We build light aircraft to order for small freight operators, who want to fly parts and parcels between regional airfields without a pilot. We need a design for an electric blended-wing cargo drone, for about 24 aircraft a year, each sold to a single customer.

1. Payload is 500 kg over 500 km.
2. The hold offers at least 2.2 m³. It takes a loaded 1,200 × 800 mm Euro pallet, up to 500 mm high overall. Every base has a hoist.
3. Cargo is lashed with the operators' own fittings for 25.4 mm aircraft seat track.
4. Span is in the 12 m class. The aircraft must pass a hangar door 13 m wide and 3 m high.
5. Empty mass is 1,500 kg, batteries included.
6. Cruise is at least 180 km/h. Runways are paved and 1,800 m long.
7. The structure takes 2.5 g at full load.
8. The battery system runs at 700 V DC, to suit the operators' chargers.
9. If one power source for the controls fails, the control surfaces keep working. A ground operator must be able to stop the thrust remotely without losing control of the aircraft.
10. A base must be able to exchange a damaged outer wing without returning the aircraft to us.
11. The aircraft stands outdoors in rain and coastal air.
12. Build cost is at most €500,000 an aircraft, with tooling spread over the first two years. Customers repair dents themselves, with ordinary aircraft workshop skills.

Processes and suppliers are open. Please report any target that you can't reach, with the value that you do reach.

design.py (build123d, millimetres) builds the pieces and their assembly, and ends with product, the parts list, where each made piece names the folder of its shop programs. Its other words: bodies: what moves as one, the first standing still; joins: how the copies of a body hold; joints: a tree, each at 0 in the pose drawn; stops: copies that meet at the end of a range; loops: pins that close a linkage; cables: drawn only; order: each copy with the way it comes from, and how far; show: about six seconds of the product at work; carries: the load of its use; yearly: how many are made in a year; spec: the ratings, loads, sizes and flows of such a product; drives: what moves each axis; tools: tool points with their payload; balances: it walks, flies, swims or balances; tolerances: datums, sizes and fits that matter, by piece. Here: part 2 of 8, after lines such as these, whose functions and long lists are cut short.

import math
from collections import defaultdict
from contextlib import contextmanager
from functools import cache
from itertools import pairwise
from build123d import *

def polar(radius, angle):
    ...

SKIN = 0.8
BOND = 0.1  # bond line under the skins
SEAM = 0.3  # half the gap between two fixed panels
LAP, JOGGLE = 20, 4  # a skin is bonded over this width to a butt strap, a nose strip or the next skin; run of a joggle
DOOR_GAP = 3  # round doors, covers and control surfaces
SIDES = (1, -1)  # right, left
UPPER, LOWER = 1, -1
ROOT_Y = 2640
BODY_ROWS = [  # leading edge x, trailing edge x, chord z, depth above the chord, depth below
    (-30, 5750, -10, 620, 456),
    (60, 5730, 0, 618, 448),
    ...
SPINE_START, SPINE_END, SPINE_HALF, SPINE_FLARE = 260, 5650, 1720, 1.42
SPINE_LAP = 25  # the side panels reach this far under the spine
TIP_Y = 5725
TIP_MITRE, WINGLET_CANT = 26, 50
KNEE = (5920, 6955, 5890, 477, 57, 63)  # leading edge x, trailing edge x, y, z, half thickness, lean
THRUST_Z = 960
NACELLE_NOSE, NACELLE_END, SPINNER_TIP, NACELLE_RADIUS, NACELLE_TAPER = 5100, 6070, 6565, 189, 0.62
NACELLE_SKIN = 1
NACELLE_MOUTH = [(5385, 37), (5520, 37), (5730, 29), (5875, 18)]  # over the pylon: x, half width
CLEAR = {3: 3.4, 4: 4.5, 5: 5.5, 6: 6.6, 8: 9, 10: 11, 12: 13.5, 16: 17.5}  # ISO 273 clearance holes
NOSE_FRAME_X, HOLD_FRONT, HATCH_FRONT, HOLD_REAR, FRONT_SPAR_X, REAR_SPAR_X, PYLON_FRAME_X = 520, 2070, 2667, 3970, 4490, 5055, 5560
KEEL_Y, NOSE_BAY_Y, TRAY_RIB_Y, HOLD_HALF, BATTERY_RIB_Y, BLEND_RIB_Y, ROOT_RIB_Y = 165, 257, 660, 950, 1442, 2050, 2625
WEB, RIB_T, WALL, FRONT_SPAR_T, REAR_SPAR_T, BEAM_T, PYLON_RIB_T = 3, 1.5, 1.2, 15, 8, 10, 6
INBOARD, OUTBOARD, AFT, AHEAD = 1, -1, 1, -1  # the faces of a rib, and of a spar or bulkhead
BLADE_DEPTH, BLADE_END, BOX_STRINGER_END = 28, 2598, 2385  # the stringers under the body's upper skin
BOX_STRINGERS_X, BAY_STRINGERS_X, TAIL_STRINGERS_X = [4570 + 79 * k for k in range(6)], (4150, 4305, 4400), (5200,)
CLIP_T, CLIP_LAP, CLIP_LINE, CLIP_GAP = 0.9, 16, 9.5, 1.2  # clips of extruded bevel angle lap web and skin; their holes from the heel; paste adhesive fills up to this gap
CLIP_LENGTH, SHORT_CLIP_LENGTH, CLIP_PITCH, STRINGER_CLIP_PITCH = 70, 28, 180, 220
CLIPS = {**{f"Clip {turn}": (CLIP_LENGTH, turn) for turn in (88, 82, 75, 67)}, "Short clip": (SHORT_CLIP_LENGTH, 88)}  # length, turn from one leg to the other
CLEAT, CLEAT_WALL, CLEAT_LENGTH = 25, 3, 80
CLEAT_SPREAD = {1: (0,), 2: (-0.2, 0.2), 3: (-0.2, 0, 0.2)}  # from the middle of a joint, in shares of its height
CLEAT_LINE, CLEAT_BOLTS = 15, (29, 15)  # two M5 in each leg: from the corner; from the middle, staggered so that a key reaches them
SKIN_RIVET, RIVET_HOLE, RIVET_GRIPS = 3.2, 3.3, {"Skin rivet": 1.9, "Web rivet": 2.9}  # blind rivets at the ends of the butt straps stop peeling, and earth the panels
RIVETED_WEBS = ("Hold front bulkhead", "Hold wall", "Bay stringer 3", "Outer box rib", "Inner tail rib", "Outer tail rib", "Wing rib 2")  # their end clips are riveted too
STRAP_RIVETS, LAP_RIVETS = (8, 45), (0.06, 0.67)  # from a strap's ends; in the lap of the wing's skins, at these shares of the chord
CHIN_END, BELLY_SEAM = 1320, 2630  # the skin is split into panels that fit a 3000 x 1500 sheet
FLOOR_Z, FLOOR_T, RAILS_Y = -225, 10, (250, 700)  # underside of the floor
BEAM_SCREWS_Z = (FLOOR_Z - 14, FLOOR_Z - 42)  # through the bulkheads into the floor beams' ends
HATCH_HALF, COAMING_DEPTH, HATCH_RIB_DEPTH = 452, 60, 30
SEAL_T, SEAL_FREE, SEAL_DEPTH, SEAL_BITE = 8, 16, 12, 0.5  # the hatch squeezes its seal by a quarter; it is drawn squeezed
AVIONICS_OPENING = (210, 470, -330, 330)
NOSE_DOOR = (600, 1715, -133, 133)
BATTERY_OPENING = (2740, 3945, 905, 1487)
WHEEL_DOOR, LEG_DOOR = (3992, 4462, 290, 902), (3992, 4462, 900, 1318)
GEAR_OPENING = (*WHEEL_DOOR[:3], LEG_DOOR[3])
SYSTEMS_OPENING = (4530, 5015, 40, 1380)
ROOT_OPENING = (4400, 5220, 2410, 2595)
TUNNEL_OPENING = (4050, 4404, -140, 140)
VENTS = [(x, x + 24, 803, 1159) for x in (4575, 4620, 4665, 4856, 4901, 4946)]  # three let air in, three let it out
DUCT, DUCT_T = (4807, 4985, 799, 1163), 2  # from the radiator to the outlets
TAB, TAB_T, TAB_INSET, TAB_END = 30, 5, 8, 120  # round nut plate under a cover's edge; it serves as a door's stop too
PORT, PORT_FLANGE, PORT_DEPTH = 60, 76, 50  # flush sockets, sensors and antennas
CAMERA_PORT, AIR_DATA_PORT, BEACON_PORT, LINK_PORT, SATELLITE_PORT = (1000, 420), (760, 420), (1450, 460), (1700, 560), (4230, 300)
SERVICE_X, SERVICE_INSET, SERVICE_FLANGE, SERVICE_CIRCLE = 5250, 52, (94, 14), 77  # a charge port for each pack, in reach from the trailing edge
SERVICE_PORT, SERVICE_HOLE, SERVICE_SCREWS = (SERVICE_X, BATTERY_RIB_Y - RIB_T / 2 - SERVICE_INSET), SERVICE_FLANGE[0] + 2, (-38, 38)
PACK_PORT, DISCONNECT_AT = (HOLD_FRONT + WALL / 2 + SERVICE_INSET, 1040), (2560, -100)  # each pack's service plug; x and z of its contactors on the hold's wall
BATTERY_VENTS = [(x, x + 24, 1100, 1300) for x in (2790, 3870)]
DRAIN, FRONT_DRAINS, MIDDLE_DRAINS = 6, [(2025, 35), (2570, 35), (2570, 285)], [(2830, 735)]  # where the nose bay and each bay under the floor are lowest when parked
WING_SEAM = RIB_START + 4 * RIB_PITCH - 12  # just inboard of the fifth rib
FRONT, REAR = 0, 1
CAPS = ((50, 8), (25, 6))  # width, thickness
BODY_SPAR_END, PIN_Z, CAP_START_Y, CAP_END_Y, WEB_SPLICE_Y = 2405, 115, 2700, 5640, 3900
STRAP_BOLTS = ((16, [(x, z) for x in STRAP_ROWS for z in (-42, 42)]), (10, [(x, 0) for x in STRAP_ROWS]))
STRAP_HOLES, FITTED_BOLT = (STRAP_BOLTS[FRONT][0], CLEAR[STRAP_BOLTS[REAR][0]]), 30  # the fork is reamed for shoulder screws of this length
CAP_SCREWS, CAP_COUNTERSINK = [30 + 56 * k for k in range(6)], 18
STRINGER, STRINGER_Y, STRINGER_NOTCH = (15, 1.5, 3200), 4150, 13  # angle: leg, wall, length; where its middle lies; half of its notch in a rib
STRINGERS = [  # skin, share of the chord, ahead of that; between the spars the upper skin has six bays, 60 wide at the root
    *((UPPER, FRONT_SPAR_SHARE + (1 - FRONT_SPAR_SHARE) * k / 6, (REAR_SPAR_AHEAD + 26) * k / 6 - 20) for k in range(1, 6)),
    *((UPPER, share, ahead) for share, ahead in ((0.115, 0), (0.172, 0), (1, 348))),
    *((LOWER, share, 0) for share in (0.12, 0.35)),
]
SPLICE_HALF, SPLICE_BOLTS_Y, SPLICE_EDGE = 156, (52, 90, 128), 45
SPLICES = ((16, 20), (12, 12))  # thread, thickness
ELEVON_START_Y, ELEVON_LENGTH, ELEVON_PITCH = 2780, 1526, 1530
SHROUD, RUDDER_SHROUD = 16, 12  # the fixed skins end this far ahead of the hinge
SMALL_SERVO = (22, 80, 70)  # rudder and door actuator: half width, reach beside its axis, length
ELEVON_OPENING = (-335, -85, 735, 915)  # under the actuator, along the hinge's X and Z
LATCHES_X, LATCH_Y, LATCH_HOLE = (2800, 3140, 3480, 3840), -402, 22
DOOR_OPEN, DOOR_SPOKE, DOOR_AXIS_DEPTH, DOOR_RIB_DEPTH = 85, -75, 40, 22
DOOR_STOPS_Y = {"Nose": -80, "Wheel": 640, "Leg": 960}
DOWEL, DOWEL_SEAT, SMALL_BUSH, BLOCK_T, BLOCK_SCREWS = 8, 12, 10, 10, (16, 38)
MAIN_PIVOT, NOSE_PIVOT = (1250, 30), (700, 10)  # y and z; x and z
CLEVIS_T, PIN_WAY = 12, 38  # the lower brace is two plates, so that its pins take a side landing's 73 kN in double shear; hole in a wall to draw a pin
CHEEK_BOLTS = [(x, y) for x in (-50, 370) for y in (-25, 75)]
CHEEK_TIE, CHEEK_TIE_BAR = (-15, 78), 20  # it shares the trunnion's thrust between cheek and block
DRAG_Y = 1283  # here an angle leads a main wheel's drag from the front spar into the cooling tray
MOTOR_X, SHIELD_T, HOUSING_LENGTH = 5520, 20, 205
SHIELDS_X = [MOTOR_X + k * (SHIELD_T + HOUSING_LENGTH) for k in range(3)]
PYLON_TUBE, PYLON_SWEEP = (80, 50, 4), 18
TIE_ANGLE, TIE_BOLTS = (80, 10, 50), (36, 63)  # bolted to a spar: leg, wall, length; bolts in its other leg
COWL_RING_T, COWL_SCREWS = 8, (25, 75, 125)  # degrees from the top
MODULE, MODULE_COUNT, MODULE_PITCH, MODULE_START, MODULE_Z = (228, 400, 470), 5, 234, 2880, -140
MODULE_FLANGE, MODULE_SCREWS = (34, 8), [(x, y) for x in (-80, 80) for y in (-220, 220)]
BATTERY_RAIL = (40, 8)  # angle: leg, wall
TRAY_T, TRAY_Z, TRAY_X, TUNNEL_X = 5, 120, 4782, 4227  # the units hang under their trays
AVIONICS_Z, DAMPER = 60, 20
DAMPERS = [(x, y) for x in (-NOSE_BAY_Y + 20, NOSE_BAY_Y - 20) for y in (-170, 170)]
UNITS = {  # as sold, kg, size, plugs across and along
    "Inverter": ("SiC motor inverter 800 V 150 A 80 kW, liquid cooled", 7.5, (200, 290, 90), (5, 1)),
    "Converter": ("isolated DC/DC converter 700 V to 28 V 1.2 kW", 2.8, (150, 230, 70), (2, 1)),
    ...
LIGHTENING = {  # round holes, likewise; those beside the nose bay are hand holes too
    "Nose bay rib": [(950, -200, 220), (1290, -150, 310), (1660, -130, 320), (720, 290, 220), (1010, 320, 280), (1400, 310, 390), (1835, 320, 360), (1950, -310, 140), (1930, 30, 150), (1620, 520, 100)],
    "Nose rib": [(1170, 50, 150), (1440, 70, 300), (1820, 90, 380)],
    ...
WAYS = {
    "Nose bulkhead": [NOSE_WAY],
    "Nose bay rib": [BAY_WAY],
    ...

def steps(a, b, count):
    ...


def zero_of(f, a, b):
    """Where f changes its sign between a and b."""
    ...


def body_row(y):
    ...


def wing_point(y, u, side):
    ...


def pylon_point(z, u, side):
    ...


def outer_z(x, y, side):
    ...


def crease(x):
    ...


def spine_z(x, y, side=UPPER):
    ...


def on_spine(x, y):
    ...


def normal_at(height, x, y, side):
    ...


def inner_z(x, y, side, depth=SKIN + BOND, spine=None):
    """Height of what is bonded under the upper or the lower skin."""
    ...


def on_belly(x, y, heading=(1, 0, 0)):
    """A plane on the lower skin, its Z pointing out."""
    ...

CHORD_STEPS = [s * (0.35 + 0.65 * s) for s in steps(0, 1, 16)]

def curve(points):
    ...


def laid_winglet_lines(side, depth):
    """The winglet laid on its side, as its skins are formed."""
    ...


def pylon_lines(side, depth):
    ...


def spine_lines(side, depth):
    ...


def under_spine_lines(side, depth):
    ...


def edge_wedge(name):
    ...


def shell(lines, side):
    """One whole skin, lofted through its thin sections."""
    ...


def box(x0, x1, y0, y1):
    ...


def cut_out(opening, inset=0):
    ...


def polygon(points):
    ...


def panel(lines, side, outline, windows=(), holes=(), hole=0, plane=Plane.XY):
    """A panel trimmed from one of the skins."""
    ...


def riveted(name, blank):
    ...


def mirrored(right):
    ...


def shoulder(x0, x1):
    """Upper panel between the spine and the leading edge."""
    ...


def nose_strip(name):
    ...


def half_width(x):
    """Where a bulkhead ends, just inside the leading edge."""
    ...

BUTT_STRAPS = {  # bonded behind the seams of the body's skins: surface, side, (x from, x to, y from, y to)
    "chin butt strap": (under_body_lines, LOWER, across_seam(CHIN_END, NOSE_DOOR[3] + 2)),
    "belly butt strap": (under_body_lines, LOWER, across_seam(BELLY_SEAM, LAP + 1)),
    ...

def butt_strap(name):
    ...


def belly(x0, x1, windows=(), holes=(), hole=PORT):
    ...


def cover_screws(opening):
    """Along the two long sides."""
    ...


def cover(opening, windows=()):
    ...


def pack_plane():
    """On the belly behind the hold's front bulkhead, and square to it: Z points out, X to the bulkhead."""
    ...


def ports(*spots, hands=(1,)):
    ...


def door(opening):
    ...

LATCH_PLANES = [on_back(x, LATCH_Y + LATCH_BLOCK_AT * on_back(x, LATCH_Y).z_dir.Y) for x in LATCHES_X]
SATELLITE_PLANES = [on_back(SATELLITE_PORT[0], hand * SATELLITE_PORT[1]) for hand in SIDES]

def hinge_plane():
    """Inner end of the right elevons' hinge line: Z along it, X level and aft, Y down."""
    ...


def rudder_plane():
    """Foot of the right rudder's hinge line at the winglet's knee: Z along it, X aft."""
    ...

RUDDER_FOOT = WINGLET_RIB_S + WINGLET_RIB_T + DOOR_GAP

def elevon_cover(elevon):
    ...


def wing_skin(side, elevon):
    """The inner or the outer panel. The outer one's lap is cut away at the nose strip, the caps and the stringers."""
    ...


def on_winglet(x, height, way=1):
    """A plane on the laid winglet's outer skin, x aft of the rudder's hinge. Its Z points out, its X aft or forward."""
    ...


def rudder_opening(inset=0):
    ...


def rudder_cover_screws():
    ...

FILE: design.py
def rudder_bay(side):
    front, rear = rudder_plane().origin.X - RUDDER_SHROUD, KNEE[1] + 100
    foot = curve([Vector(p.X, p.rotate(Axis.X, -WINGLET_CANT).Y) for p in winglet_section(RUDDER_FOOT - DOOR_GAP + SKIN / 2, side)])
    sill = [tuple(foot @ s)[:2] for s in steps(zero_of(lambda s: (foot @ s).X - front, 0, 1), 0.99, 5)]
    return polygon([*sill, (rear, sill[-1][1]), (rear, TIP_Y), (front, TIP_Y)])


def winglet_skin(side):
    """Laid on its side, and trimmed from above at its two ends and round the rudder."""
    ends = []
    for k, way in ((0, 1), (-1, -1)):
        line = max((laid_winglet_lines(side, depth)[k] for depth in (0, SKIN)), key=lambda line: way * line[8].Y)
        points = [Vector(p.X, p.Y + way * SEAM / 2) for p in line[2:]]
        ends.append([points[0] - Vector(50, 0), *points, points[-1] + Vector(50, 0)][::way])
    with BuildPart() as part:
        add(shell(laid_winglet_lines, side))
        with BuildSketch():
            add(closed([edge for p in ends for edge in (Edge.make_line(*p[:2]), curve(p[1:-1]), Edge.make_line(*p[-2:]))]))
            add(rudder_bay(side), mode=Mode.SUBTRACT)
            if side == LOWER:
                add(rudder_opening(), mode=Mode.SUBTRACT)
        extrude(amount=-TIP_Y, mode=Mode.INTERSECT)
    return part.part


def nacelle_radius(x):
    """Nacelle and spinners are one egg shape."""
    egg = lambda s: math.sqrt(s) * (1 - s) ** NACELLE_TAPER
    return NACELLE_RADIUS * egg((x - NACELLE_NOSE) / (SPINNER_TIP - NACELLE_NOSE)) / egg(0.5 / (0.5 + NACELLE_TAPER))


def nacelle_at(x, depth=0):
    """Radius and slope of the nacelle, depth under its surface."""
    slope = (nacelle_radius(x + 0.001) - nacelle_radius(x)) / 0.001
    return nacelle_radius(x) - depth * math.hypot(1, slope), slope


def nacelle_line(depth=0):
    """Half of the nacelle's outline in the XY plane, about the X axis, as arcs."""
    stations = [NACELLE_NOSE + (NACELLE_END - NACELLE_NOSE) * s * s for s in steps(0, 1, 20)]
    ways = [Vector(0, 1), *(Vector(1, nacelle_at(x)[1]).normalized() for x in stations[1:])]
    points = [Vector(x + way.Y * depth, nacelle_radius(x) - way.X * depth) for x, way in zip(stations, ways)]
    return [Edge.make_three_point_arc(*points[k : k + 3]) for k in range(0, len(points) - 1, 2)]


COWL_RINGS_X = (SHIELDS_X[0] - COWL_RING_T / 2, SHIELDS_X[2] + SHIELD_T + COWL_RING_T / 2)


def cowl_screws(x, hand=1):
    """Planes on the nacelle at a ring's screws, from the thrust line."""
    radius, slope = nacelle_at(x)
    ways = [Vector(0, *polar(1, 90 - hand * angle)) for angle in COWL_SCREWS]
    return [Plane(Vector(x, 0, 0) + way * radius, z_dir=way - Vector(slope, 0, 0)) for way in ways]


@cache
def make_right_nose_shoulder():
    return riveted("nose shoulder", shoulder(-50, HOLD_FRONT))


def make_left_nose_shoulder():
    return mirrored(make_right_nose_shoulder())


@cache
def make_right_middle_shoulder():
    return riveted("middle shoulder", shoulder(HOLD_FRONT, HOLD_REAR))


def make_left_middle_shoulder():
    return mirrored(make_right_middle_shoulder())


@cache
def make_right_rear_shoulder():
    return riveted("rear shoulder", shoulder(HOLD_REAR, REAR_SPAR_X))


def make_left_rear_shoulder():
    return mirrored(make_right_rear_shoulder())


@cache
def make_right_tail_shoulder():
    return riveted("tail shoulder", shoulder(REAR_SPAR_X, BODY_ROWS[0][1]))


def make_left_tail_shoulder():
    return mirrored(make_right_tail_shoulder())


def make_front_spine():
    return riveted("Front spine", panel(spine_lines, UPPER, polygon(box(SPINE_START + 5, HATCH_FRONT - DOOR_GAP / 2, -ROOT_Y, ROOT_Y))))


@cache
def make_right_spine_side():
    return riveted("spine side", panel(spine_lines, UPPER, polygon(box(HATCH_FRONT - SEAM, HOLD_REAR - SEAM, HATCH_HALF + DOOR_GAP / 2, ROOT_Y))))


def make_left_spine_side():
    return mirrored(make_right_spine_side())


def make_rear_spine():
    return riveted("Rear spine", panel(spine_lines, UPPER, polygon(box(HOLD_REAR + SEAM, FRONT_SPAR_X - SEAM, -ROOT_Y, ROOT_Y)), holes=SATELLITE_PLANES, hole=PORT))


@cache
def make_right_tail_spine():
    return riveted("tail spine", panel(spine_lines, UPPER, polygon(tail_outline())))


def make_left_tail_spine():
    return mirrored(make_right_tail_spine())


def make_cargo_hatch():
    return panel(spine_lines, UPPER, polygon(box(HATCH_FRONT + DOOR_GAP / 2, HOLD_REAR - DOOR_GAP / 2, DOOR_GAP / 2 - HATCH_HALF, HATCH_HALF - DOOR_GAP / 2)), holes=LATCH_PLANES, hole=LATCH_HOLE)


def tail_outline():
    notch = [(5165, SEAM), (5165, 27), (5490, 27), (5570, 14), (5570, SEAM)]  # pylon spars, cables and hoses pass here
    edge = [(body_row(y)[1], y) for y in (SEAM, 200, SPINE_HALF + 100)]
    return [(FRONT_SPAR_X + SEAM, SEAM), *notch, *edge, (FRONT_SPAR_X + SEAM, SPINE_HALF + 100)]


@cache
def make_right_chin():
    return riveted("chin", belly(-50, CHIN_END, [AVIONICS_OPENING, NOSE_DOOR], ports(CAMERA_PORT, AIR_DATA_PORT)))


def make_left_chin():
    return mirrored(make_right_chin())


def front_belly_holes():
    return [(on_belly(*PACK_PORT), SERVICE_HOLE), *((drain, DRAIN) for drain in ports(*FRONT_DRAINS))]


@cache
def make_right_front_belly():
    blank = belly(CHIN_END, BELLY_SEAM, [NOSE_DOOR], ports(BEACON_PORT, LINK_PORT))
    return riveted("front belly", bored(blank, [(port.offset(-10).origin, port.z_dir, d, 20) for port, d in front_belly_holes()]))


def make_left_front_belly():
    return mirrored(make_right_front_belly())


@cache
def make_right_middle_belly():
    return riveted("middle belly", belly(BELLY_SEAM, HOLD_REAR, [BATTERY_OPENING], ports(*MIDDLE_DRAINS), DRAIN))


def make_left_middle_belly():
    return mirrored(make_right_middle_belly())


@cache
def make_right_rear_belly():
    return riveted("rear belly", belly(HOLD_REAR, REAR_SPAR_X, [GEAR_OPENING, ROOT_OPENING, SYSTEMS_OPENING, TUNNEL_OPENING]))


def make_left_rear_belly():
    return mirrored(make_right_rear_belly())


@cache
def make_right_tail_belly():
    return riveted("tail belly", belly(REAR_SPAR_X, 6000, [ROOT_OPENING], ports(SERVICE_PORT), SERVICE_HOLE))


def make_left_tail_belly():
    return mirrored(make_right_tail_belly())


@cache
def make_right_chin_nose_strip():
    return nose_strip("chin nose strip")


def make_left_chin_nose_strip():
    return mirrored(make_right_chin_nose_strip())


@cache
def make_right_blend_nose_strip():
    return nose_strip("blend nose strip")


def make_left_blend_nose_strip():
    return mirrored(make_right_blend_nose_strip())


@cache
def make_right_inner_nose_strip():
    return nose_strip("inner nose strip")


def make_left_inner_nose_strip():
    return mirrored(make_right_inner_nose_strip())


@cache
def make_right_outer_nose_strip():
    return nose_strip("outer nose strip")


def make_left_outer_nose_strip():
    return mirrored(make_right_outer_nose_strip())


@cache
def make_right_winglet_nose_strip():
    return nose_strip("winglet nose strip")


def make_left_winglet_nose_strip():
    return mirrored(make_right_winglet_nose_strip())


def make_pylon_nose_strip():
    return nose_strip("Pylon nose strip")


def make_body_wedge():
    return edge_wedge("Body wedge")


def make_fin_wedge():
    return edge_wedge("Fin wedge")


@cache
def make_right_chin_butt_strap():
    return butt_strap("chin butt strap")


def make_left_chin_butt_strap():
    return mirrored(make_right_chin_butt_strap())


@cache
def make_right_belly_butt_strap():
    return butt_strap("belly butt strap")


def make_left_belly_butt_strap():
    return mirrored(make_right_belly_butt_strap())


@cache
def make_right_bay_butt_strap():
    return butt_strap("bay butt strap")


def make_left_bay_butt_strap():
    return mirrored(make_right_bay_butt_strap())


def make_keel_butt_strap():
    return butt_strap("Keel butt strap")


def make_tail_butt_strap():
    return butt_strap("Tail butt strap")


@cache
def make_right_front_shoulder_butt_strap():
    return butt_strap("front shoulder butt strap")


def make_left_front_shoulder_butt_strap():
    return mirrored(make_right_front_shoulder_butt_strap())


@cache
def make_right_rear_shoulder_butt_strap():
    return butt_strap("rear shoulder butt strap")


def make_left_rear_shoulder_butt_strap():
    return mirrored(make_right_rear_shoulder_butt_strap())


@cache
def make_right_spine_butt_strap():
    return butt_strap("spine butt strap")


def make_left_spine_butt_strap():
    return mirrored(make_right_spine_butt_strap())


def make_ridge_butt_strap():
    return butt_strap("Ridge butt strap")


def make_avionics_cover():
    return cover(AVIONICS_OPENING)


@cache
def make_right_battery_cover():
    return cover(BATTERY_OPENING, map(cut_out, BATTERY_VENTS))


def make_left_battery_cover():
    return mirrored(make_right_battery_cover())


@cache
def make_right_systems_cover():
    return cover(SYSTEMS_OPENING, map(cut_out, VENTS))


def make_left_systems_cover():
    return mirrored(make_right_systems_cover())


def make_tunnel_cover():
    return cover(TUNNEL_OPENING)


@cache
def make_right_root_cover():
    return cover(ROOT_OPENING)


def make_left_root_cover():
    return mirrored(make_right_root_cover())


def make_nose_door():
    return door(NOSE_DOOR)


@cache
def make_right_wheel_door():
    return door(WHEEL_DOOR)


def make_left_wheel_door():
    return mirrored(make_right_wheel_door())


@cache
def make_right_leg_door():
    return door(LEG_DOOR)


def make_left_leg_door():
    return mirrored(make_right_leg_door())


@cache
def make_right_inner_upper_skin():
    return riveted("inner upper skin", wing_skin(UPPER, 0))


def make_left_inner_upper_skin():
    return mirrored(make_right_inner_upper_skin())


@cache
def make_right_inner_lower_skin():
    return riveted("inner lower skin", wing_skin(LOWER, 0))


def make_left_inner_lower_skin():
    return mirrored(make_right_inner_lower_skin())


@cache
def make_right_outer_upper_skin():
    return riveted("outer upper skin", wing_skin(UPPER, 1))


def make_left_outer_upper_skin():
    return mirrored(make_right_outer_upper_skin())


@cache
def make_right_outer_lower_skin():
    return riveted("outer lower skin", wing_skin(LOWER, 1))


def make_left_outer_lower_skin():
    return mirrored(make_right_outer_lower_skin())


@cache
def make_right_inner_elevon_cover():
    return elevon_cover(0)


def make_left_inner_elevon_cover():
    return mirrored(make_right_inner_elevon_cover())


@cache
def make_right_outer_elevon_cover():
    return elevon_cover(1)


def make_left_outer_elevon_cover():
    return mirrored(make_right_outer_elevon_cover())


@cache
def make_right_rudder_cover():
    return panel(laid_winglet_lines, LOWER, rudder_opening(1), [rudder_bay(LOWER)], rudder_cover_screws(), CLEAR[5], Plane.XY.offset(on_winglet(0, 0).origin.Z))


def make_left_rudder_cover():
    return mirrored(make_right_rudder_cover())


@cache
def make_right_winglet_inner_skin():
    return winglet_skin(UPPER)


def make_left_winglet_inner_skin():
    return mirrored(make_right_winglet_inner_skin())


@cache
def make_right_winglet_outer_skin():
    return winglet_skin(LOWER)


def make_left_winglet_outer_skin():
    return mirrored(make_right_winglet_outer_skin())


def pylon_outline():
    """Seen from the side: on the spine below, against the nacelle above."""
    foot = [(x, spine_z(min(x, 5745), 0) + BOND) for x in steps(4950, 5790, 12)]
    head = []
    for u in CHORD_STEPS[2:]:
        point = pylon_point(THRUST_Z - 175, u, LOWER)
        head.append((point.X, THRUST_Z - 1.5 - math.sqrt(nacelle_at(point.X)[0] ** 2 - point.Y**2)))
    head = [(x, THRUST_Z - 2 - nacelle_at(x)[0]) for x in (5220, 5250)] + head[2:]
    return polygon([*foot, (6100, head[-1][1]), *head[::-1]])


@cache
def make_right_pylon_skin():
    return panel(pylon_lines, LOWER, pylon_outline(), plane=Plane.XZ)


def make_left_pylon_skin():
    return mirrored(make_right_pylon_skin())


@cache
def make_right_nacelle_half():
    outside, inside = nacelle_line(), nacelle_line(NACELLE_SKIN)
    mouth = [Wire.make_polygon(NACELLE_MOUTH, close=False) @ s for s in steps(0, 1, 10)]
    lip = [(p.X, -math.sqrt(nacelle_at(p.X, NACELLE_SKIN)[0] ** 2 - p.Y**2)) for p in mouth]
    with BuildPart() as part:
        with BuildSketch(Plane((0, 0, 0), (1, 0, 0), (0, 1, 0))):
            with BuildLine():
                add([*outside, *inside])
                Line(outside[0] @ 0, inside[0] @ 0)
                Line(outside[-1] @ 1, inside[-1] @ 1)
            make_face()
        revolve(axis=Axis.X, revolution_arc=180)
        split(bisect_by=Plane.XZ.offset(-SEAM), keep=Keep.BOTTOM)
        with BuildSketch(Plane.XZ):
            add(polygon([*lip, (lip[-1][0], -300), (lip[0][0], -300)]))
        extrude(amount=-300, mode=Mode.SUBTRACT)
        with Locations(*[plane for x in COWL_RINGS_X for plane in cowl_screws(x)]):
            Cylinder(CLEAR[4] / 2, 10, mode=Mode.SUBTRACT)
    return part.part


def make_left_nacelle_half():
    return mirrored(make_right_nacelle_half())


# ---------------------------------------------------------------- body frame


def arcs(height, a, b):
    """An edge that follows height(s) from a to b, as arcs and lines."""
    spots = [Vector(s, height(s)) for s in steps(a, b, 6)]
    line = Edge.make_line(spots[0], spots[-1])
    way = (spots[-1] - spots[0]).normalized()
    offs = [abs((p - spots[0]).cross(way).Z) for p in spots]
    if max(offs) < 0.04 or abs(b - a) < 4:
        return [line]
    if offs[3] > 0.02:
        arc = Edge.make_three_point_arc(spots[0], spots[3], spots[-1])
        if all(abs((p - arc.arc_center).length - arc.radius) < 0.04 for p in spots):
            return [arc]
    return arcs(height, a, (a + b) / 2) + arcs(height, (a + b) / 2, b)


def closed(edges):
    """The face inside a row of edges, with lines across their gaps."""
    gaps = [Edge.make_line(a @ 1, b @ 0) for a, b in zip(edges, [*edges[1:], edges[0]]) if (a @ 1 - b @ 0).length > 1e-4]
    face = Face(Wire([*edges, *gaps]))
    return face if face.normal_at().Z > 0 else -face


def triangle(corners, inset):
    """A window in a truss, or None where it would be too small."""
    corners = [Vector(c) for c in corners]
    sides = [(corners[k - 1] - corners[k - 2]).length for k in range(3)]
    middle = sum((c * s for c, s in zip(corners, sides)), Vector()) / sum(sides)
    radius = abs((corners[1] - corners[0]).cross(corners[2] - corners[0]).Z) / sum(sides)
    if radius < inset + 14:
        return None
    face = polygon([tuple(middle + (c - middle) * (1 - inset / radius))[:2] for c in corners])
    return face.fillet_2d(min(0.6 * (radius - inset), 25), face.vertices())


class Web:
    """An upright plate between the skins, from a to b in plan. Its own X runs from a, Y is up, Z is through it. Without bars it is solid."""

    def __init__(self, a, b, thickness=WEB, rim=40, bar=34, posts=(), solid=(), top=None, depth=None, height=None, gap=BOND):
        self.a, self.b, self.thickness, self.rim, self.bar = Vector(a), Vector(b), thickness, rim, bar
        self.length, self.way = (self.b - self.a).length, (self.b - self.a).normalized()
        self.posts, self.solid, self.top, self.depth, self.height, self.gap = posts, solid, top, depth, height, gap
        self.sides = (UPPER, LOWER)[top is not None : 1 if depth else 2]

    def plane(self):
        return Plane(self.a, self.way, self.way.cross(Vector(UP)))

    def along(self, station):
        """The plate's own X at an aircraft x (on a rib) or y (on a spar or bulkhead)."""
        return (station - self.a.X) / self.way.X if abs(self.way.X) > 0.9 else (station - self.a.Y) / self.way.Y

    def edge(self, s, side, spine=None, under=0):
        if side > 0 and self.top is not None:
            return self.top
        if side > 0 and self.height:
            return self.edge(s, LOWER) + self.height
        if side < 0 and self.depth:
            return self.edge(s, UPPER, spine) - self.depth
        middle, across = self.a + self.way * s, Vector(self.way.Y, -self.way.X) * self.thickness / 2
        spine = on_spine(middle.X, middle.Y) if spine is None else spine
        return side * min(side * inner_z(p.X, p.Y, side, SKIN + self.gap + under, spine) for p in (middle + across, middle - across))

    def middle(self, s):
        return (self.edge(s, UPPER) + self.edge(s, LOWER)) / 2

    def crossings(self, side):
        """The webs that it meets under one skin, and where."""
        for other in CLIPPED.values():
            offset = self.a - other.a
            if side in other.sides and not self.way.dot(other.way) and -LAP < offset.dot(other.way) < other.length + LAP and -LAP < -offset.dot(self.way) < self.length + LAP:
                yield other, -offset.dot(self.way)

    def outline(self):
        under = lambda s: on_spine(*tuple(self.a + self.way * s)[:2])
        marks = steps(0, self.length, 40)
        ends = [0, *(zero_of(lambda s: under(s) - 0.5, p, q) for p, q in zip(marks, marks[1:]) if under(p) != under(q)), self.length]
        top = [e for p, q in zip(ends, ends[1:]) for e in arcs(lambda s: self.edge(s, UPPER, under((p + q) / 2) and q - p > 40), p, q)]
        return closed(top + arcs(lambda s: self.edge(s, LOWER, len(ends) == 2 and under(0)), self.length, 0))

    def notches(self):
        """Room for the stringers and butt straps that it crosses or runs under."""
        if self.depth or self.height:
            return
        for other, s in self.crossings(UPPER):
            if isinstance(other, BodyStringer) and other.a.Y < self.a.Y < other.b.Y and UPPER in self.sides:
                yield belted(*((s, z, RIB_T) for z in (other.edge(other.along(self.a.Y), LOWER) - 1, 1000)))
        for lines, side, (x0, x1, y0, y1) in BUTT_STRAPS.values():
            for low, high in sorted({(y0, y1), (-y1, -y0)}):
                span, crossed = ((x0, x1), low < self.a.Y < high) if self.way.X else ((low, high), x0 < self.a.X < x1)
                p, q = max(self.along(span[0] - 3), -1), min(self.along(span[1] + 3), self.length + 1)
                if crossed and q > max(p, 0) and p < self.length and side in self.sides:
                    floor = arcs(lambda s: self.edge(s, side, lines is under_spine_lines, SKIN + BOND), p, q)
                    yield closed([*floor, Edge.make_line((q, side * 1000), (p, side * 1000))])

    def windows(self):
        """Two triangles in each bay, which leave chords, posts and a diagonal."""
        marks = sorted([self.rim - self.bar / 2, self.length - self.rim + self.bar / 2, *map(self.along, self.posts)])
        bays = []
        for p, q in zip(marks, marks[1:]):
            if self.depth or not self.bar or any(p < self.along(s) < q for s in self.solid):
                continue
            height = self.edge((p + q) / 2, UPPER) - self.edge((p + q) / 2, LOWER)
            cuts = steps(p, q, max(round((q - p) / min(max(1.1 * height, 230), 480)), 1))
            bays += zip(cuts, cuts[1:])
        out = []
        for k, bay in enumerate(bays):
            (a, b), (c, d) = ([(s, self.edge(s, side, False) - side * (self.rim - self.bar / 2)) for s in bay[:: (-1) ** k]] for side in (LOWER, UPPER))
            out += [triangle(t, self.bar / 2) for t, room in (((a, b, d), d[1] - b[1]), ((a, d, c), c[1] - a[1])) if room > 0]
        return [w for w in out if w]

    def part(self, holes=(), pads=(), cuts=()):
        """holes: (x, y, diameter); pads: faces that stay solid; cuts: slots and notches."""
        outline, windows = self.outline(), self.windows()
        if pads and windows:
            windows = [Face(f.outer_wire()) for f in (Sketch(windows) - list(pads)).faces() if f.area > 2500]
        with BuildPart() as part:
            with BuildSketch():
                add(outline)
                for faces in (windows, *([cut] for cut in (*cuts, *self.notches()))):
                    if faces:
                        add(faces, mode=Mode.SUBTRACT)
                for x, y, d in holes:
                    with Locations((x, y)):
                        Circle(d / 2, mode=Mode.SUBTRACT)
            extrude(amount=self.thickness / 2, both=True)
        return part.part


class BodyStringer(Web):
    """A blade under the upper skin, which passes the ribs in slots."""

    def __init__(self, x, y0, y1=BLADE_END):
        super().__init__((x, y0), (x, half_width(x) - 40 if x < BODY_ROWS[-1][0] else y1), RIB_T, bar=0)
        self.sides = (UPPER,)

    def edge(self, s, side, spine=None, under=0):
        if side == UPPER:
            return super().edge(s, side, spine, under)
        x, y = self.a.X, self.a.Y + s + 3 * SPINE_LAP
        return super().edge(s, UPPER, False, BLADE_DEPTH) + (spine_z(x, y) - outer_z(x, y, UPPER) - 2 * SKIN if y < crease(x) else 0)


def rib(y, x0, x1, **sizes):
    """A rib between two stations; None is the leading or the trailing edge."""
    lead, trail = body_row(y)[:2]
    return Web((x0 or round(lead) + 50, y), (x1 or round(trail) - 60, y), **sizes)


def frame(x, y0, y1, **sizes):
    return Web((x, y0), (x, y1), **sizes)


def both(*stations):
    return [hand * s for s in stations for hand in SIDES]


def circle_of(diameter, count, start=45):
    return [polar(diameter / 2, start + 360 * k / count) for k in range(count)]


def drilled(spots, d):
    return [(x, y, d) for x, y in spots]


def disc(x, y, d):
    return Face(Wire.make_circle(d / 2, Plane((x, y))))


def belted(*eyes):
    """The outline round circles (x, y, radius), given counter-clockwise."""
    turns = [math.degrees(math.atan2(b[1] - a[1], b[0] - a[0]) - math.acos((a[2] - b[2]) / math.dist(a[:2], b[:2]))) for a, b in zip(eyes, [*eyes[1:], eyes[0]])]
    rounds = [[Vector(x, y) + polar(r, turns[k - 1] + (turns[k] - turns[k - 1]) % 360 * s) for s in (0, 0.5, 1)] for k, (x, y, r) in enumerate(eyes)]
    return closed([Edge.make_three_point_arc(*points) for points in rounds])


def plate(outline, thickness, holes=(), cuts=()):
    """A flat piece, half of its thickness to each side of z = 0."""
    with BuildPart() as part:
        with BuildSketch():
            add(outline)
            for cut in cuts:
                add(cut, mode=Mode.SUBTRACT)
            if holes:
                add([disc(*hole) for hole in holes], mode=Mode.SUBTRACT)
        extrude(amount=thickness / 2, both=True)
    return part.part


def bored(blank, holes, pointed=0):
    """holes: (mouth, direction, diameter, depth). Those of the size pointed show the drill's point."""
    with BuildPart() as part:
        add(blank)
        for mouth, way, d, depth in holes:
            with Locations(Plane(mouth, z_dir=way)):
                Cylinder(d / 2, depth, align=STANDING, mode=Mode.SUBTRACT)
                if d == pointed:
                    with Locations((0, 0, depth)):
                        Cone(d / 2, 0.2, 0.3 * d - 0.12, align=STANDING, mode=Mode.SUBTRACT)
    return part.part


def countersunk(blank, holes, mouth=CAP_COUNTERSINK):
    with BuildPart() as part:
        add(blank)
        for at, way, d, depth in holes:
            with Locations(Plane(at, z_dir=-Vector(way))):
                CounterSinkHole(d / 2, mouth / 2, depth + 1, 90)
    return part.part


def angle(leg, wall, length):
    with BuildPart() as part:
        with BuildSketch():
            Polygon((0, 0), (leg, 0), (leg, wall), (wall, wall), (wall, leg), (0, leg), align=None)
        extrude(amount=length / 2, both=True)
    return part.part


STANDING = (Align.CENTER, Align.CENTER, Align.MIN)
UP, DOWN = (0, 0, 1), (0, 0, -1)
NOSE_BAY = (NOSE_FRAME_X + WEB / 2, HOLD_FRONT - WALL / 2)
HOLD = (HOLD_FRONT + WALL / 2, HOLD_REAR - WEB / 2)
GEAR_BAY = (HOLD_REAR + WEB / 2, FRONT_SPAR_X - FRONT_SPAR_T / 2)
SPAR_BAY = (FRONT_SPAR_X + FRONT_SPAR_T / 2, REAR_SPAR_X - REAR_SPAR_T / 2)
TAIL_BAY = (REAR_SPAR_X + REAR_SPAR_T / 2, None)
ROOF_BEAM_T, HATCH_RIB_T, STRINGERS_Y = 6, 4, (-362, 423)
SILL = (HATCH_FRONT + ROOF_BEAM_T / 2, HOLD[1])
SEAL_Y = HATCH_HALF - (BEAM_T + SEAL_T) / 2
CHEEK_POSTS = (MAIN_PIVOT[0] - CHEEK_BOLTS[-1][0], DRAG_Y - TIE_ANGLE[2] / 2)
SPAR_POSTS = [*(y + 12 for y in (TRAY_RIB_Y, BATTERY_RIB_Y, BLEND_RIB_Y)), 2250]
HATCH_SPAN = (STRINGERS_Y[0] + HATCH_RIB_T / 2, STRINGERS_Y[1] - HATCH_RIB_T / 2)
SEAL_STRIP = {"thickness": SEAL_T, "depth": SEAL_DEPTH + SEAL_BITE, "gap": -SEAL_BITE}
DUCT_WALL, DUCT_SPAN = {"thickness": DUCT_T, "bar": 0}, (DUCT[2] + DUCT_T / 2, DUCT[3] - DUCT_T / 2)
THIN, SOLID = {"thickness": WALL, "bar": 0}, {"thickness": RIB_T, "bar": 0}
BATTERY_BAY = (HOLD_HALF + WALL / 2, BATTERY_RIB_Y - RIB_T / 2)
RADIATOR = UNITS["Radiator"][2]

WEBS = {
    "Nose bulkhead": frame(NOSE_FRAME_X, *both(-half_width(NOSE_FRAME_X)), posts=both(NOSE_BAY_Y), bar=64),
    "Hold front bulkhead": frame(HOLD_FRONT, *both(-half_width(HOLD_FRONT)), **THIN),
    "Hold rear bulkhead": frame(HOLD_REAR, *both(-BATTERY_BAY[1]), bar=0),
    "Blend bulkhead": frame(GEAR_BAY[0] - RIB_T / 2, BATTERY_RIB_Y + RIB_T / 2, half_width(HOLD_REAR), **SOLID),
    "Front spar": frame(FRONT_SPAR_X, 0, BODY_SPAR_END, thickness=FRONT_SPAR_T, rim=36, bar=22, posts=[KEEL_Y + CLEAT_LINE, *CHEEK_POSTS, *SPAR_POSTS], solid=(80, DRAG_Y, 2330)),
    "Rear spar": frame(REAR_SPAR_X, 0, BODY_SPAR_END, thickness=REAR_SPAR_T, rim=30, bar=22, posts=[SPLICE_HALF, *SPAR_POSTS], solid=(80, 2330)),
    "Pylon bulkhead": frame(PYLON_FRAME_X, PYLON_TUBE[1] / 2 + PYLON_RIB_T, TRAY_RIB_Y - RIB_T / 2, thickness=PYLON_RIB_T, rim=16, bar=12),
    "Roof beam": frame(HATCH_FRONT, *both(WALL / 2 - HOLD_HALF), thickness=ROOF_BEAM_T, depth=COAMING_DEPTH),
    "Nose bay rib": rib(NOSE_BAY_Y, *NOSE_BAY, bar=0),
    "Nose rib": rib(HOLD_HALF, None, NOSE_BAY[1], **THIN),
    "Hold wall": rib(HOLD_HALF, *HOLD, **THIN),
    "Battery rib": rib(BATTERY_RIB_Y, None, GEAR_BAY[1], **SOLID),
    "Inner floor beam": rib(RAILS_Y[0], *HOLD, thickness=BEAM_T, top=FLOOR_Z, rim=18, bar=10),
    "Outer floor beam": rib(RAILS_Y[1], *HOLD, thickness=BEAM_T, top=FLOOR_Z, rim=18, bar=10),
    "Keel rib": rib(KEEL_Y, *GEAR_BAY, bar=0),
    "Blend nose rib": rib(BLEND_RIB_Y, *GEAR_BAY, **SOLID),
    "Centre rib": rib(0, SPAR_BAY[0] + SPLICES[FRONT][1], SPAR_BAY[1] - SPLICES[REAR][1], **SOLID),
    "Inner box rib": rib(TRAY_RIB_Y, *SPAR_BAY, **SOLID),
    "Middle box rib": rib(BATTERY_RIB_Y, *SPAR_BAY, **SOLID),
    "Outer box rib": rib(BLEND_RIB_Y, *SPAR_BAY, **SOLID),
    "Pylon rib": rib((PYLON_TUBE[1] + PYLON_RIB_T) / 2, *TAIL_BAY, thickness=PYLON_RIB_T, solid=[5400]),
    "Inner tail rib": rib(TRAY_RIB_Y, *TAIL_BAY, **SOLID),
    "Middle tail rib": rib(BATTERY_RIB_Y, *TAIL_BAY, **SOLID),
    "Outer tail rib": rib(BLEND_RIB_Y, *TAIL_BAY, **SOLID),
    "Body root rib": rib(ROOT_RIB_Y, None, None, **SOLID),
    "Coaming": rib(HATCH_HALF, *SILL, thickness=BEAM_T, depth=COAMING_DEPTH),
    "Duct inner wall": rib(DUCT[2], *DUCT[:2], top=TRAY_Z, **DUCT_WALL),
    "Duct outer wall": rib(DUCT[3], *DUCT[:2], top=TRAY_Z, **DUCT_WALL),
    "Duct end": frame(DUCT[1] - DUCT_T / 2, *DUCT_SPAN, top=TRAY_Z, **DUCT_WALL),
    "Duct sill": frame(TRAY_X + (RADIATOR[1] + DUCT_T + 1) / 2, *DUCT_SPAN, top=TRAY_Z - RADIATOR[2] + 10, **DUCT_WALL),
    "Door stringer": rib(NOSE_DOOR[2] + 15 - BOND - HATCH_RIB_T / 2, NOSE_DOOR[0] + 30, NOSE_DOOR[1] - 30, thickness=HATCH_RIB_T, bar=0, height=DOOR_RIB_DEPTH),
    "Hatch latch stringer": rib(STRINGERS_Y[0], 2700, 3940, thickness=HATCH_RIB_T, depth=HATCH_RIB_DEPTH),
    "Hatch hinge stringer": rib(STRINGERS_Y[1], 2700, 3940, thickness=HATCH_RIB_T, depth=HATCH_RIB_DEPTH),
    "Hatch front rib": frame(2710, *HATCH_SPAN, thickness=HATCH_RIB_T, depth=HATCH_RIB_DEPTH),
    "Hatch middle rib": frame(3320, *HATCH_SPAN, thickness=HATCH_RIB_T, depth=HATCH_RIB_DEPTH),
    "Hatch rear rib": frame(3930, *HATCH_SPAN, thickness=HATCH_RIB_T, depth=HATCH_RIB_DEPTH),

    **{f"Bay stringer {k}": BodyStringer(x, KEEL_Y + WEB / 2) for k, x in enumerate(BAY_STRINGERS_X, 1)},
    **{f"Box stringer {k}": BodyStringer(x, RIB_T / 2, BOX_STRINGER_END) for k, x in enumerate(BOX_STRINGERS_X, 1)},
    **{f"Tail stringer {k}": BodyStringer(x, PYLON_TUBE[1] / 2 + PYLON_RIB_T) for k, x in enumerate(TAIL_STRINGERS_X, 1)},
}
CLIPPED = {name: body for name, body in WEBS.items() if not name.startswith(("Hatch", "Duct", "Door"))}
CLEATS = [  # a web, the face of it that they lie on, the plate that it ends on, how many
    ("Nose bay rib", OUTBOARD, "Nose bulkhead", 2),
    ("Nose bay rib", OUTBOARD, "Hold front bulkhead", 2),
    ("Nose rib", OUTBOARD, "Hold front bulkhead", 2),
    ("Hold wall", OUTBOARD, "Hold front bulkhead", 2),
    ("Hold wall", INBOARD, "Hold rear bulkhead", 3),
    ("Hold rear bulkhead", AFT, "Battery rib", 3),
    ("Blend bulkhead", AFT, "Battery rib", 1),
    ("Battery rib", OUTBOARD, "Front spar", 3),
    ("Keel rib", OUTBOARD, "Hold rear bulkhead", 2),
    ("Keel rib", OUTBOARD, "Front spar", 2),
    ("Blend nose rib", OUTBOARD, "Blend bulkhead", 1),
    ("Blend nose rib", OUTBOARD, "Front spar", 2),
    *((f"{place} box rib", OUTBOARD, "Front spar", count) for place, count in (("Inner", 2), ("Middle", 3), ("Outer", 2))),
    *((f"{place} {bay} rib", OUTBOARD, "Rear spar", count) for place, count in (("Inner", 2), ("Middle", 2), ("Outer", 1)) for bay in ("tail", "box")),
]
UPRIGHTS = [  # stiffeners against buckling in shear: the web, its face, their stations, and what they stand above
    ("Hold wall", OUTBOARD, (2400, 2730), -math.inf),
    ("Hold wall", OUTBOARD, (2990, 3230, 3470, 3710), MODULE_Z + MODULE_FLANGE[1] + BATTERY_RAIL[0]),
    ("Battery rib", OUTBOARD, (2790, 3020, 3250, 3490, 3730, 4050, 4270), -math.inf),
    ("Hold front bulkhead", AHEAD, both(600), -math.inf),
]
LEDGES = [("Inner box rib", 40, 0), ("Inner box rib", -155, 10), ("Middle box rib", 50, 0), ("Outer box rib", 80, 0)]  # stiffeners along a rib: height, slope
TRAY_RIBS = {"Power tray": ("Centre rib", "Inner box rib"), "Cooling tray": ("Inner box rib", "Middle box rib"), "Tunnel tray": ("Keel rib",)}


@cache
def cleat_seats():
    """In the right half: each cleat's plane, and the plates under its legs along X and along Y."""
    seats = []
    for name, face, other, count in CLEATS:
        body, across = WEBS[name], WEBS[other]
        x, y = (across.a.X, body.a.Y) if body.way.X else (body.a.X + body.thickness / 2, across.a.Y)
        end, way = min((body.a, body.way), (body.b, -body.way), key=lambda end: (end[0] - Vector(x, y)).length)
        out, (low, high) = body.plane().z_dir * face, (outer_z(x, y, side) for side in (LOWER, UPPER))
        heights = [round((low + high) / 2 + share * (high - low)) for share in CLEAT_SPREAD[count]]
        seats += [(Plane(end + out * body.thickness / 2 + (0, 0, z), way, way.cross(out)), name, other) for z in heights]
    for name, ribs in TRAY_RIBS.items():
        (x, y, z), _, (_, length), _ = TRAYS[name]
        for other in ribs:
            way = math.copysign(1, y - WEBS[other].a.Y)
            corners = [(x + along, WEBS[other].a.Y + way * WEBS[other].thickness / 2, z) for along in both((length - CLEAT_LENGTH) / 2)]
            seats += [(Plane(corner, (0, way, 0), (-way, 0, 0)), name, other) for corner in corners]
    return seats


@cache
def cleat_bolts():
    """In the right half: for each plate, its bolts' planes and grips. Cleats that lie back to back share theirs."""
    found = {}
    for seat, *plates in cleat_seats():
        for name, along, out, half in zip(plates, (seat.x_dir, seat.y_dir), (seat.y_dir, seat.x_dir), CLEAT_BOLTS):
            thickness = TRAY_T if name in TRAYS else WEBS[name].thickness
            for z in both(half):
                foot = seat.origin + along * CLEAT_LINE + seat.z_dir * z
                alone = [Plane(foot + out * CLEAT_WALL, seat.z_dir, out), thickness + CLEAT_WALL * (name == "Centre rib")]
                found.setdefault(name, {}).setdefault(tuple(round(v, 3) for v in foot - out * thickness / 2), alone)[1] += CLEAT_WALL
    return {name: list(bolts.values()) for name, bolts in found.items()}


def bolt_holes(name, plane, hands=(1,)):
    heads = [head.origin for head, _ in cleat_bolts().get(name, ())]
    return drilled([tuple(plane.to_local_coords(Vector(p.X, hand * p.Y, p.Z)))[:2] for p in heads for hand in hands], CLEAR[5])


@cache
def studded(side):
    """What lies close inside a skin, or stands through it: x, y, diameter."""
    joints = [(REAR_SPAR_X, SPLICE_HALF / 2, SPLICE_HALF + 2 * LAP), (spar_point(FRONT, ROOT_RIB_Y).X, ROOT_RIB_Y, 2 * FRONT_SPAR_T)]
    if side == UPPER:
        return [*joints, (*SATELLITE_PORT, PORT_FLANGE)]
    tabs = [tuple(screw.from_local_coords((TAB_INSET, 0)))[:2] for opening in COVERS.values() for screw in cover_screws(opening)]
    tabs += [(GEAR_OPENING[1], DOOR_STOPS_Y[kind]) for kind in ("Wheel", "Leg")]
    drives = [(neck.plane.origin.X + at, neck.plane.origin.Y) for neck in DOORS.values() for at in (-SMALL_SERVO[2] / 2, 0, *neck.arms, neck.length)]
    return joints + drilled(tabs, TAB) + drilled(drives, SMALL_SERVO[2]) + drilled((SERVICE_PORT, PACK_PORT), 1.45 * SERVICE_FLANGE[0])


def wing_members(y, side):
    """What lies under a wing's skin: x, half width."""
    caps = [(spar_point(spar, y).X, CAPS[spar][0] / 2 + 4) for spar in (FRONT, REAR)]
    return caps + [(stringer_x(row, y), STRINGER[0] / 2 + 2) for row in STRINGERS if row[0] == side]


def land(x, y, side):
    """The panel or butt strap that a clip can be bonded to at a point, unless something else is there."""
    if y > ROOT_Y:
        (x0, x1, z0, z1), spot = ELEVON_OPENING, hinge_plane().to_local_coords(Vector(x, y, outer_z(x, y, side)))
        if side == LOWER and x0 - TAB < spot.X < x1 + TAB and z0 < spot.Z % ELEVON_PITCH < z1 or any(abs(x - at) < half for at, half in wing_members(y, side)):
            return None
        return fitted(f"{'inner' if y < WING_SEAM + JOGGLE else 'outer'} {'upper' if side == UPPER else 'lower'} skin")
    if side == UPPER and SPINE_LAP / 2 < crease(x) - abs(y) < 2 * SPINE_LAP + 3 or any(math.hypot(x - p, abs(y) - q) < d / 2 + 6 for p, q, d in studded(side)):
        return None
    return strap_at(x, y, side) or panel_at(x, y, side)


class Clip:
    """Where one clip sits: it lies flat on the skin, and its other leg touches a face of the web. In its plane X points to the web, Y inward."""

    def __init__(self, body, s, side, face, length):
        out, middle = body.way.cross(Vector(UP)) * face, body.a + body.way * s
        wall = middle + out * body.thickness / 2
        x, y, _ = wall + out * CLIP_LINE
        spine, depth = side == UPPER and on_spine(x, y), SKIN + BOND / 4 + (SKIN + BOND) * bool(strap_at(x, y, side))
        inward = -normal_at(spine_z if spine else outer_z, x, y, side)
        along = inward.cross(out).normalized()
        toward, down = inward.cross(along), out.cross(along)
        slope = toward.get_angle(down)
        self.name = min((name for name in CLIPS if CLIPS[name][0] == length), key=lambda name: abs(CLIPS[name][1] - slope))
        turn = CLIPS[self.name][1]
        self.lean = CLIP_LAP * math.sin(math.radians(abs(turn - slope)))
        origin = Vector(x, y, inner_z(x, y, side, depth, spine))
        origin -= toward * (min((origin + toward * p.X + inward * p.Y - wall).dot(out) for p in (Vector(), Vector(polar(CLIP_LAP, turn)))) / toward.dot(out))
        foot = [origin - toward * a + along * z for a in (BOND, CLIP_LAP) for z in steps(-length / 2 - 1, length / 2 + 1, 4)]
        gaps = [side * (inner_z(p.X, p.Y, side, depth, spine) - p.Z) * abs(inward.Z) for p in foot]
        lands = {land(p.X, p.Y, side) for p in foot}
        self.sag, self.skin = max(gaps) - min(gaps), len(lands) == 1 and lands.pop()
        self.plane = Plane(origin - down * (min(gaps) / down.dot(inward)), toward, along)
        self.out, self.side, self.fits = out, side, self.skin and max(self.sag, self.lean) < CLIP_GAP
        on_skin, on_web = (self.plane.from_local_coords(mouth) for mouth, *_ in clip_holes(self.name))
        self.rivets = Plane(on_skin - inward * (RIVET_GRIPS["Skin rivet"] - CLIP_T), z_dir=-inward), Plane(on_web - out * ((on_web - wall).dot(out) + body.thickness), z_dir=-out)
        self.grips = SKIN + CLIP_T + BOND / 4 - min(gaps), body.thickness + CLIP_T + 0.65 * self.lean


def clip_holes(name):
    """One in each leg, for a rivet, or for the adhesive to key into."""
    turn = CLIPS[name][1]
    return [((-CLIP_LINE, 0, 0), (0, 1, 0), RIVET_HOLE, CLIP_T), (Vector(polar(CLIP_LINE, turn)), Vector(polar(1, turn + 90)), RIVET_HOLE, CLIP_T)]


def clip_section(name):
    """Its corners are drawn sharp"""
    turn = CLIPS[name][1]
    tip, inside = Vector(polar(CLIP_LAP, turn)), (-CLIP_T * math.tan(math.radians(turn / 2)), CLIP_T)
    return [tuple(p)[:2] for p in ((0, 0), tip, tip + polar(CLIP_T, turn + 90), inside, (-CLIP_LAP, CLIP_T), (-CLIP_LAP, 0))]


def clip(name):
    with BuildPart() as part:
        with BuildSketch():
            Polygon(*clip_section(name), align=None)
        extrude(amount=CLIPS[name][0] / 2, both=True)
    return bored(part.part, clip_holes(name))


@cache
def clips(name):
    """In the right half: evenly spaced between whatever crosses the web, on the face where the corner is open."""
    body, found = {**WEBS, **WING_RIBS}[name], []
    lengths, pitch = (CLIP_LENGTH, SHORT_CLIP_LENGTH)[name in WING_RIBS :], STRINGER_CLIP_PITCH if isinstance(body, BodyStringer) else CLIP_PITCH
    for side in body.sides:
        if name in WING_RIBS:
            marks = [(body.along(x), half) for x, half in wing_members(body.a.Y, side)]
        else:
            marks = [(s, other.thickness / 2 + (2 if body.way.X else CLEAT)) for other, s in body.crossings(side)]
        for (p, before), (q, after) in pairwise(sorted([(max(-body.a.Y, 0), 2), *marks, (body.length, 2)])):
            p, q = max(p + before, 2, 2 - body.a.Y), min(q - after, body.length - 2)
            for middle in steps(p, q, 2 * max(round((q - p) / pitch), 1))[1::2]:
                places = [(middle + shift * length, length) for length in lengths for shift in (0, *both(0.15, 0.5))]
                places = [(s, length) for s, length in places if p <= s - length / 2 and s + length / 2 <= q and body.edge(s, UPPER) - body.edge(s, LOWER) > CLEAT * len(body.sides)]
                tried = (Clip(body, s, side, face, length) for s, length in places for face in open_faces(body, s, side))
                found += [next(filter(lambda seat: seat.fits, tried), None)]
    return [seat for seat in found if seat]


def open_faces(body, s, side):
    if body.way.X and body.a.Y < PYLON_TUBE[1]:
        return [OUTBOARD]
    across = body.way.cross(Vector(UP))
    return sorted(SIDES, key=lambda face: -side * inner_z(*tuple(body.a + body.way * s + across * face)[:2], side))


@cache
def riveted_clips(name):
    """A web's first and last close-fitting clip under each panel."""
    rows = defaultdict(list)
    for seat in clips(name) if name in RIVETED_WEBS else ():
        if "strap" not in seat.skin and all(0 < most - grip < 0.7 for grip, most in zip(seat.grips, RIVET_GRIPS.values())):
            rows[seat.skin].append(seat)
    return [seat for row in rows.values() for seat in row[:1] + row[1:][-1:]]


def on_skin(x, y, side):
    height = spine_z if side == UPPER and on_spine(x, y) else outer_z
    return Plane((x, y, height(x, y, side)), z_dir=normal_at(height, x, y, side))


@cache
def skin_rivets():
    """Their planes, for each fixed panel and butt strap on the right or in the middle."""
    found = defaultdict(list)
    for seat in (seat for name in RIVETED_WEBS for seat in riveted_clips(name)):
        found[seat.skin].append(seat.rivets[0])
    for name, (_, side, (x0, x1, y0, y1)) in BUTT_STRAPS.items():
        for x, y in box(x0 + LAP / 2, x1 - LAP / 2, y0 + STRAP_RIVETS[0], y1 - STRAP_RIVETS[1]) if name[0].islower() else ():
            for sheet in (panel_at(x, y, side), fitted(name)):
                found[sheet].append(on_skin(x, y, side))
    for skin in ("Front spine-1", "Rear spine-1"):
        found[skin] += [Plane((p.origin.X, -p.origin.Y, p.origin.Z), z_dir=(p.z_dir.X, -p.z_dir.Y, p.z_dir.Z)) for p in found[skin]]
    for level, side in (("upper", UPPER), ("lower", LOWER)):
        spots = [wing_point(WING_SEAM - LAP / 2, math.sqrt(share), side) for share in LAP_RIVETS]
        found[fitted(f"outer {level} skin")] = [on_skin(p.X, p.Y, side) for p in spots]
        found[fitted(f"inner {level} skin")] += found[fitted(f"outer {level} skin")]
    return found


def rivet_holes(name, plane, hands=(1,)):
    heads = [seat.rivets[1].origin for seat in riveted_clips(name)]
    return drilled([tuple(plane.to_local_coords(Vector(p.X, hand * p.Y, p.Z)))[:2] for p in heads for hand in hands], RIVET_HOLE)


def ways(name):
    return [(hand * s, z, d) for s, z, d in WAYS.get(name, ()) for hand in SIDES[: 1 + (WEBS[name].a.Y < 0)]]


def web(name, holes=(), pads=(), cuts=()):
    """One of WEBS. Holes, pads and cuts are given in the aircraft's x (rib) or y (spar, bulkhead), and z."""
    body = WEBS[name]
    shift, hands = Pos(body.along(0), 0), SIDES[: 1 + (body.a.Y < 0)]
    bolts, rivets = (find(name, body.plane(), hands) for find in (bolt_holes, rivet_holes))
    holes, pads = [*holes, *ways(name), *LIGHTENING.get(name, ())], [*pads, *(disc(s, z, d + 32) for s, z, d in ways(name))]
    posts = [polygon(box(s - CLEAT_LINE - 3, s + CLEAT_LINE - 3, -1000, 1000)) for s in {round(s, 2) for s, *_ in bolts}]
    return body.part([(body.along(s), z, d) for s, z, d in holes] + bolts + rivets, [shift * pad for pad in pads] + posts, [shift * cut for cut in cuts])


def splice_bolts(name):
    """Two rows through the chords, where the halves of a spar meet."""
    return [(y, round(WEBS[name].edge(SPLICE_HALF, side)) - side * SPLICE_EDGE) for y in SPLICE_BOLTS_Y for side in (LOWER, UPPER)]


def pylon_tie_bolts():
    """Through the pylon's ribs and the angles that tie them to both rows of the rear splice."""
    return [(TAIL_BAY[0] + at, z) for _, z in splice_bolts("Rear spar")[:2] for at in TIE_BOLTS]


def splice(name, size, thickness):
    bolts = splice_bolts(name)
    (_, low), (_, high) = bolts[:2]
    windows = [polygon(box(hand * 35, hand * (SPLICE_HALF + 1), low + 35, high - 35)) for hand in SIDES]
    outline = polygon(box(-SPLICE_HALF, SPLICE_HALF, low - 30, high + 30))
    return plate(outline, thickness, [(hand * y, z, size) for y, z in bolts for hand in SIDES], windows)


PYLON_RIB_FACE = PYLON_TUBE[1] / 2 + PYLON_RIB_T
TIE_SCREWS = [y - PYLON_RIB_FACE for y in SPLICE_BOLTS_Y[:2]]
BEAM_SCREWS = [(y, z) for y in both(*RAILS_Y) for z in BEAM_SCREWS_Z]
RAIL_Z = MODULE_Z + MODULE_FLANGE[1]
MODULES_X = [MODULE_START + k * MODULE_PITCH for k in range(MODULE_COUNT)]
BATTERY_X, BATTERY_Y = sum(MODULES_X) / MODULE_COUNT, sum(BATTERY_BAY) / 2
BATTERY_RAIL_SCREWS = [(x, RAIL_Z + 0.6 * BATTERY_RAIL[0]) for x in MODULES_X]
RAIL_EARTH_POINTS = [(BATTERY_X + x, BATTERY_RAIL_SCREWS[0][1]) for x in both(MODULE_COUNT * MODULE_PITCH / 2 - 12)]
BEAM_END_PADS = [polygon(box(x - 30, x + 30, FLOOR_Z - 60, FLOOR_Z)) for x in HOLD]


def bay_holes(bolts, *pins):
    """In a gear bay's wall, along the leg from its pivot: for these bolts and the tie's, and to draw the trunnion's pin and these."""
    return drilled({*bolts, CHEEK_TIE}, CLEAR[10]) + drilled([(0, 0), *pins], PIN_WAY)


def main_bay_holes(bolts, *pins):
    return [(MAIN_PIVOT[0] - x, MAIN_PIVOT[1] + y, d) for x, y, d in bay_holes(bolts, *pins)]


def bracket_screws(plane):
    return [plane.from_local_coords((0, y, -SERVICE_FLANGE[1] - BLOCK_T / 2)) for y in SERVICE_SCREWS]


def strap_holes(spar):
    return [(kink(spar).Y + x, PIN_Z + z, STRAP_HOLES[spar]) for x, z in STRAP_BOLTS[spar][1]]


def make_nose_bulkhead():
    return web("Nose bulkhead", [(y, AVIONICS_Z + z, CLEAR[6]) for y, z in DAMPERS])


def make_hold_front_bulkhead():
    return web("Hold front bulkhead", drilled(BEAM_SCREWS + [(y, p.Z) for p in bracket_screws(pack_plane()) for y in both(p.Y)], CLEAR[6]))
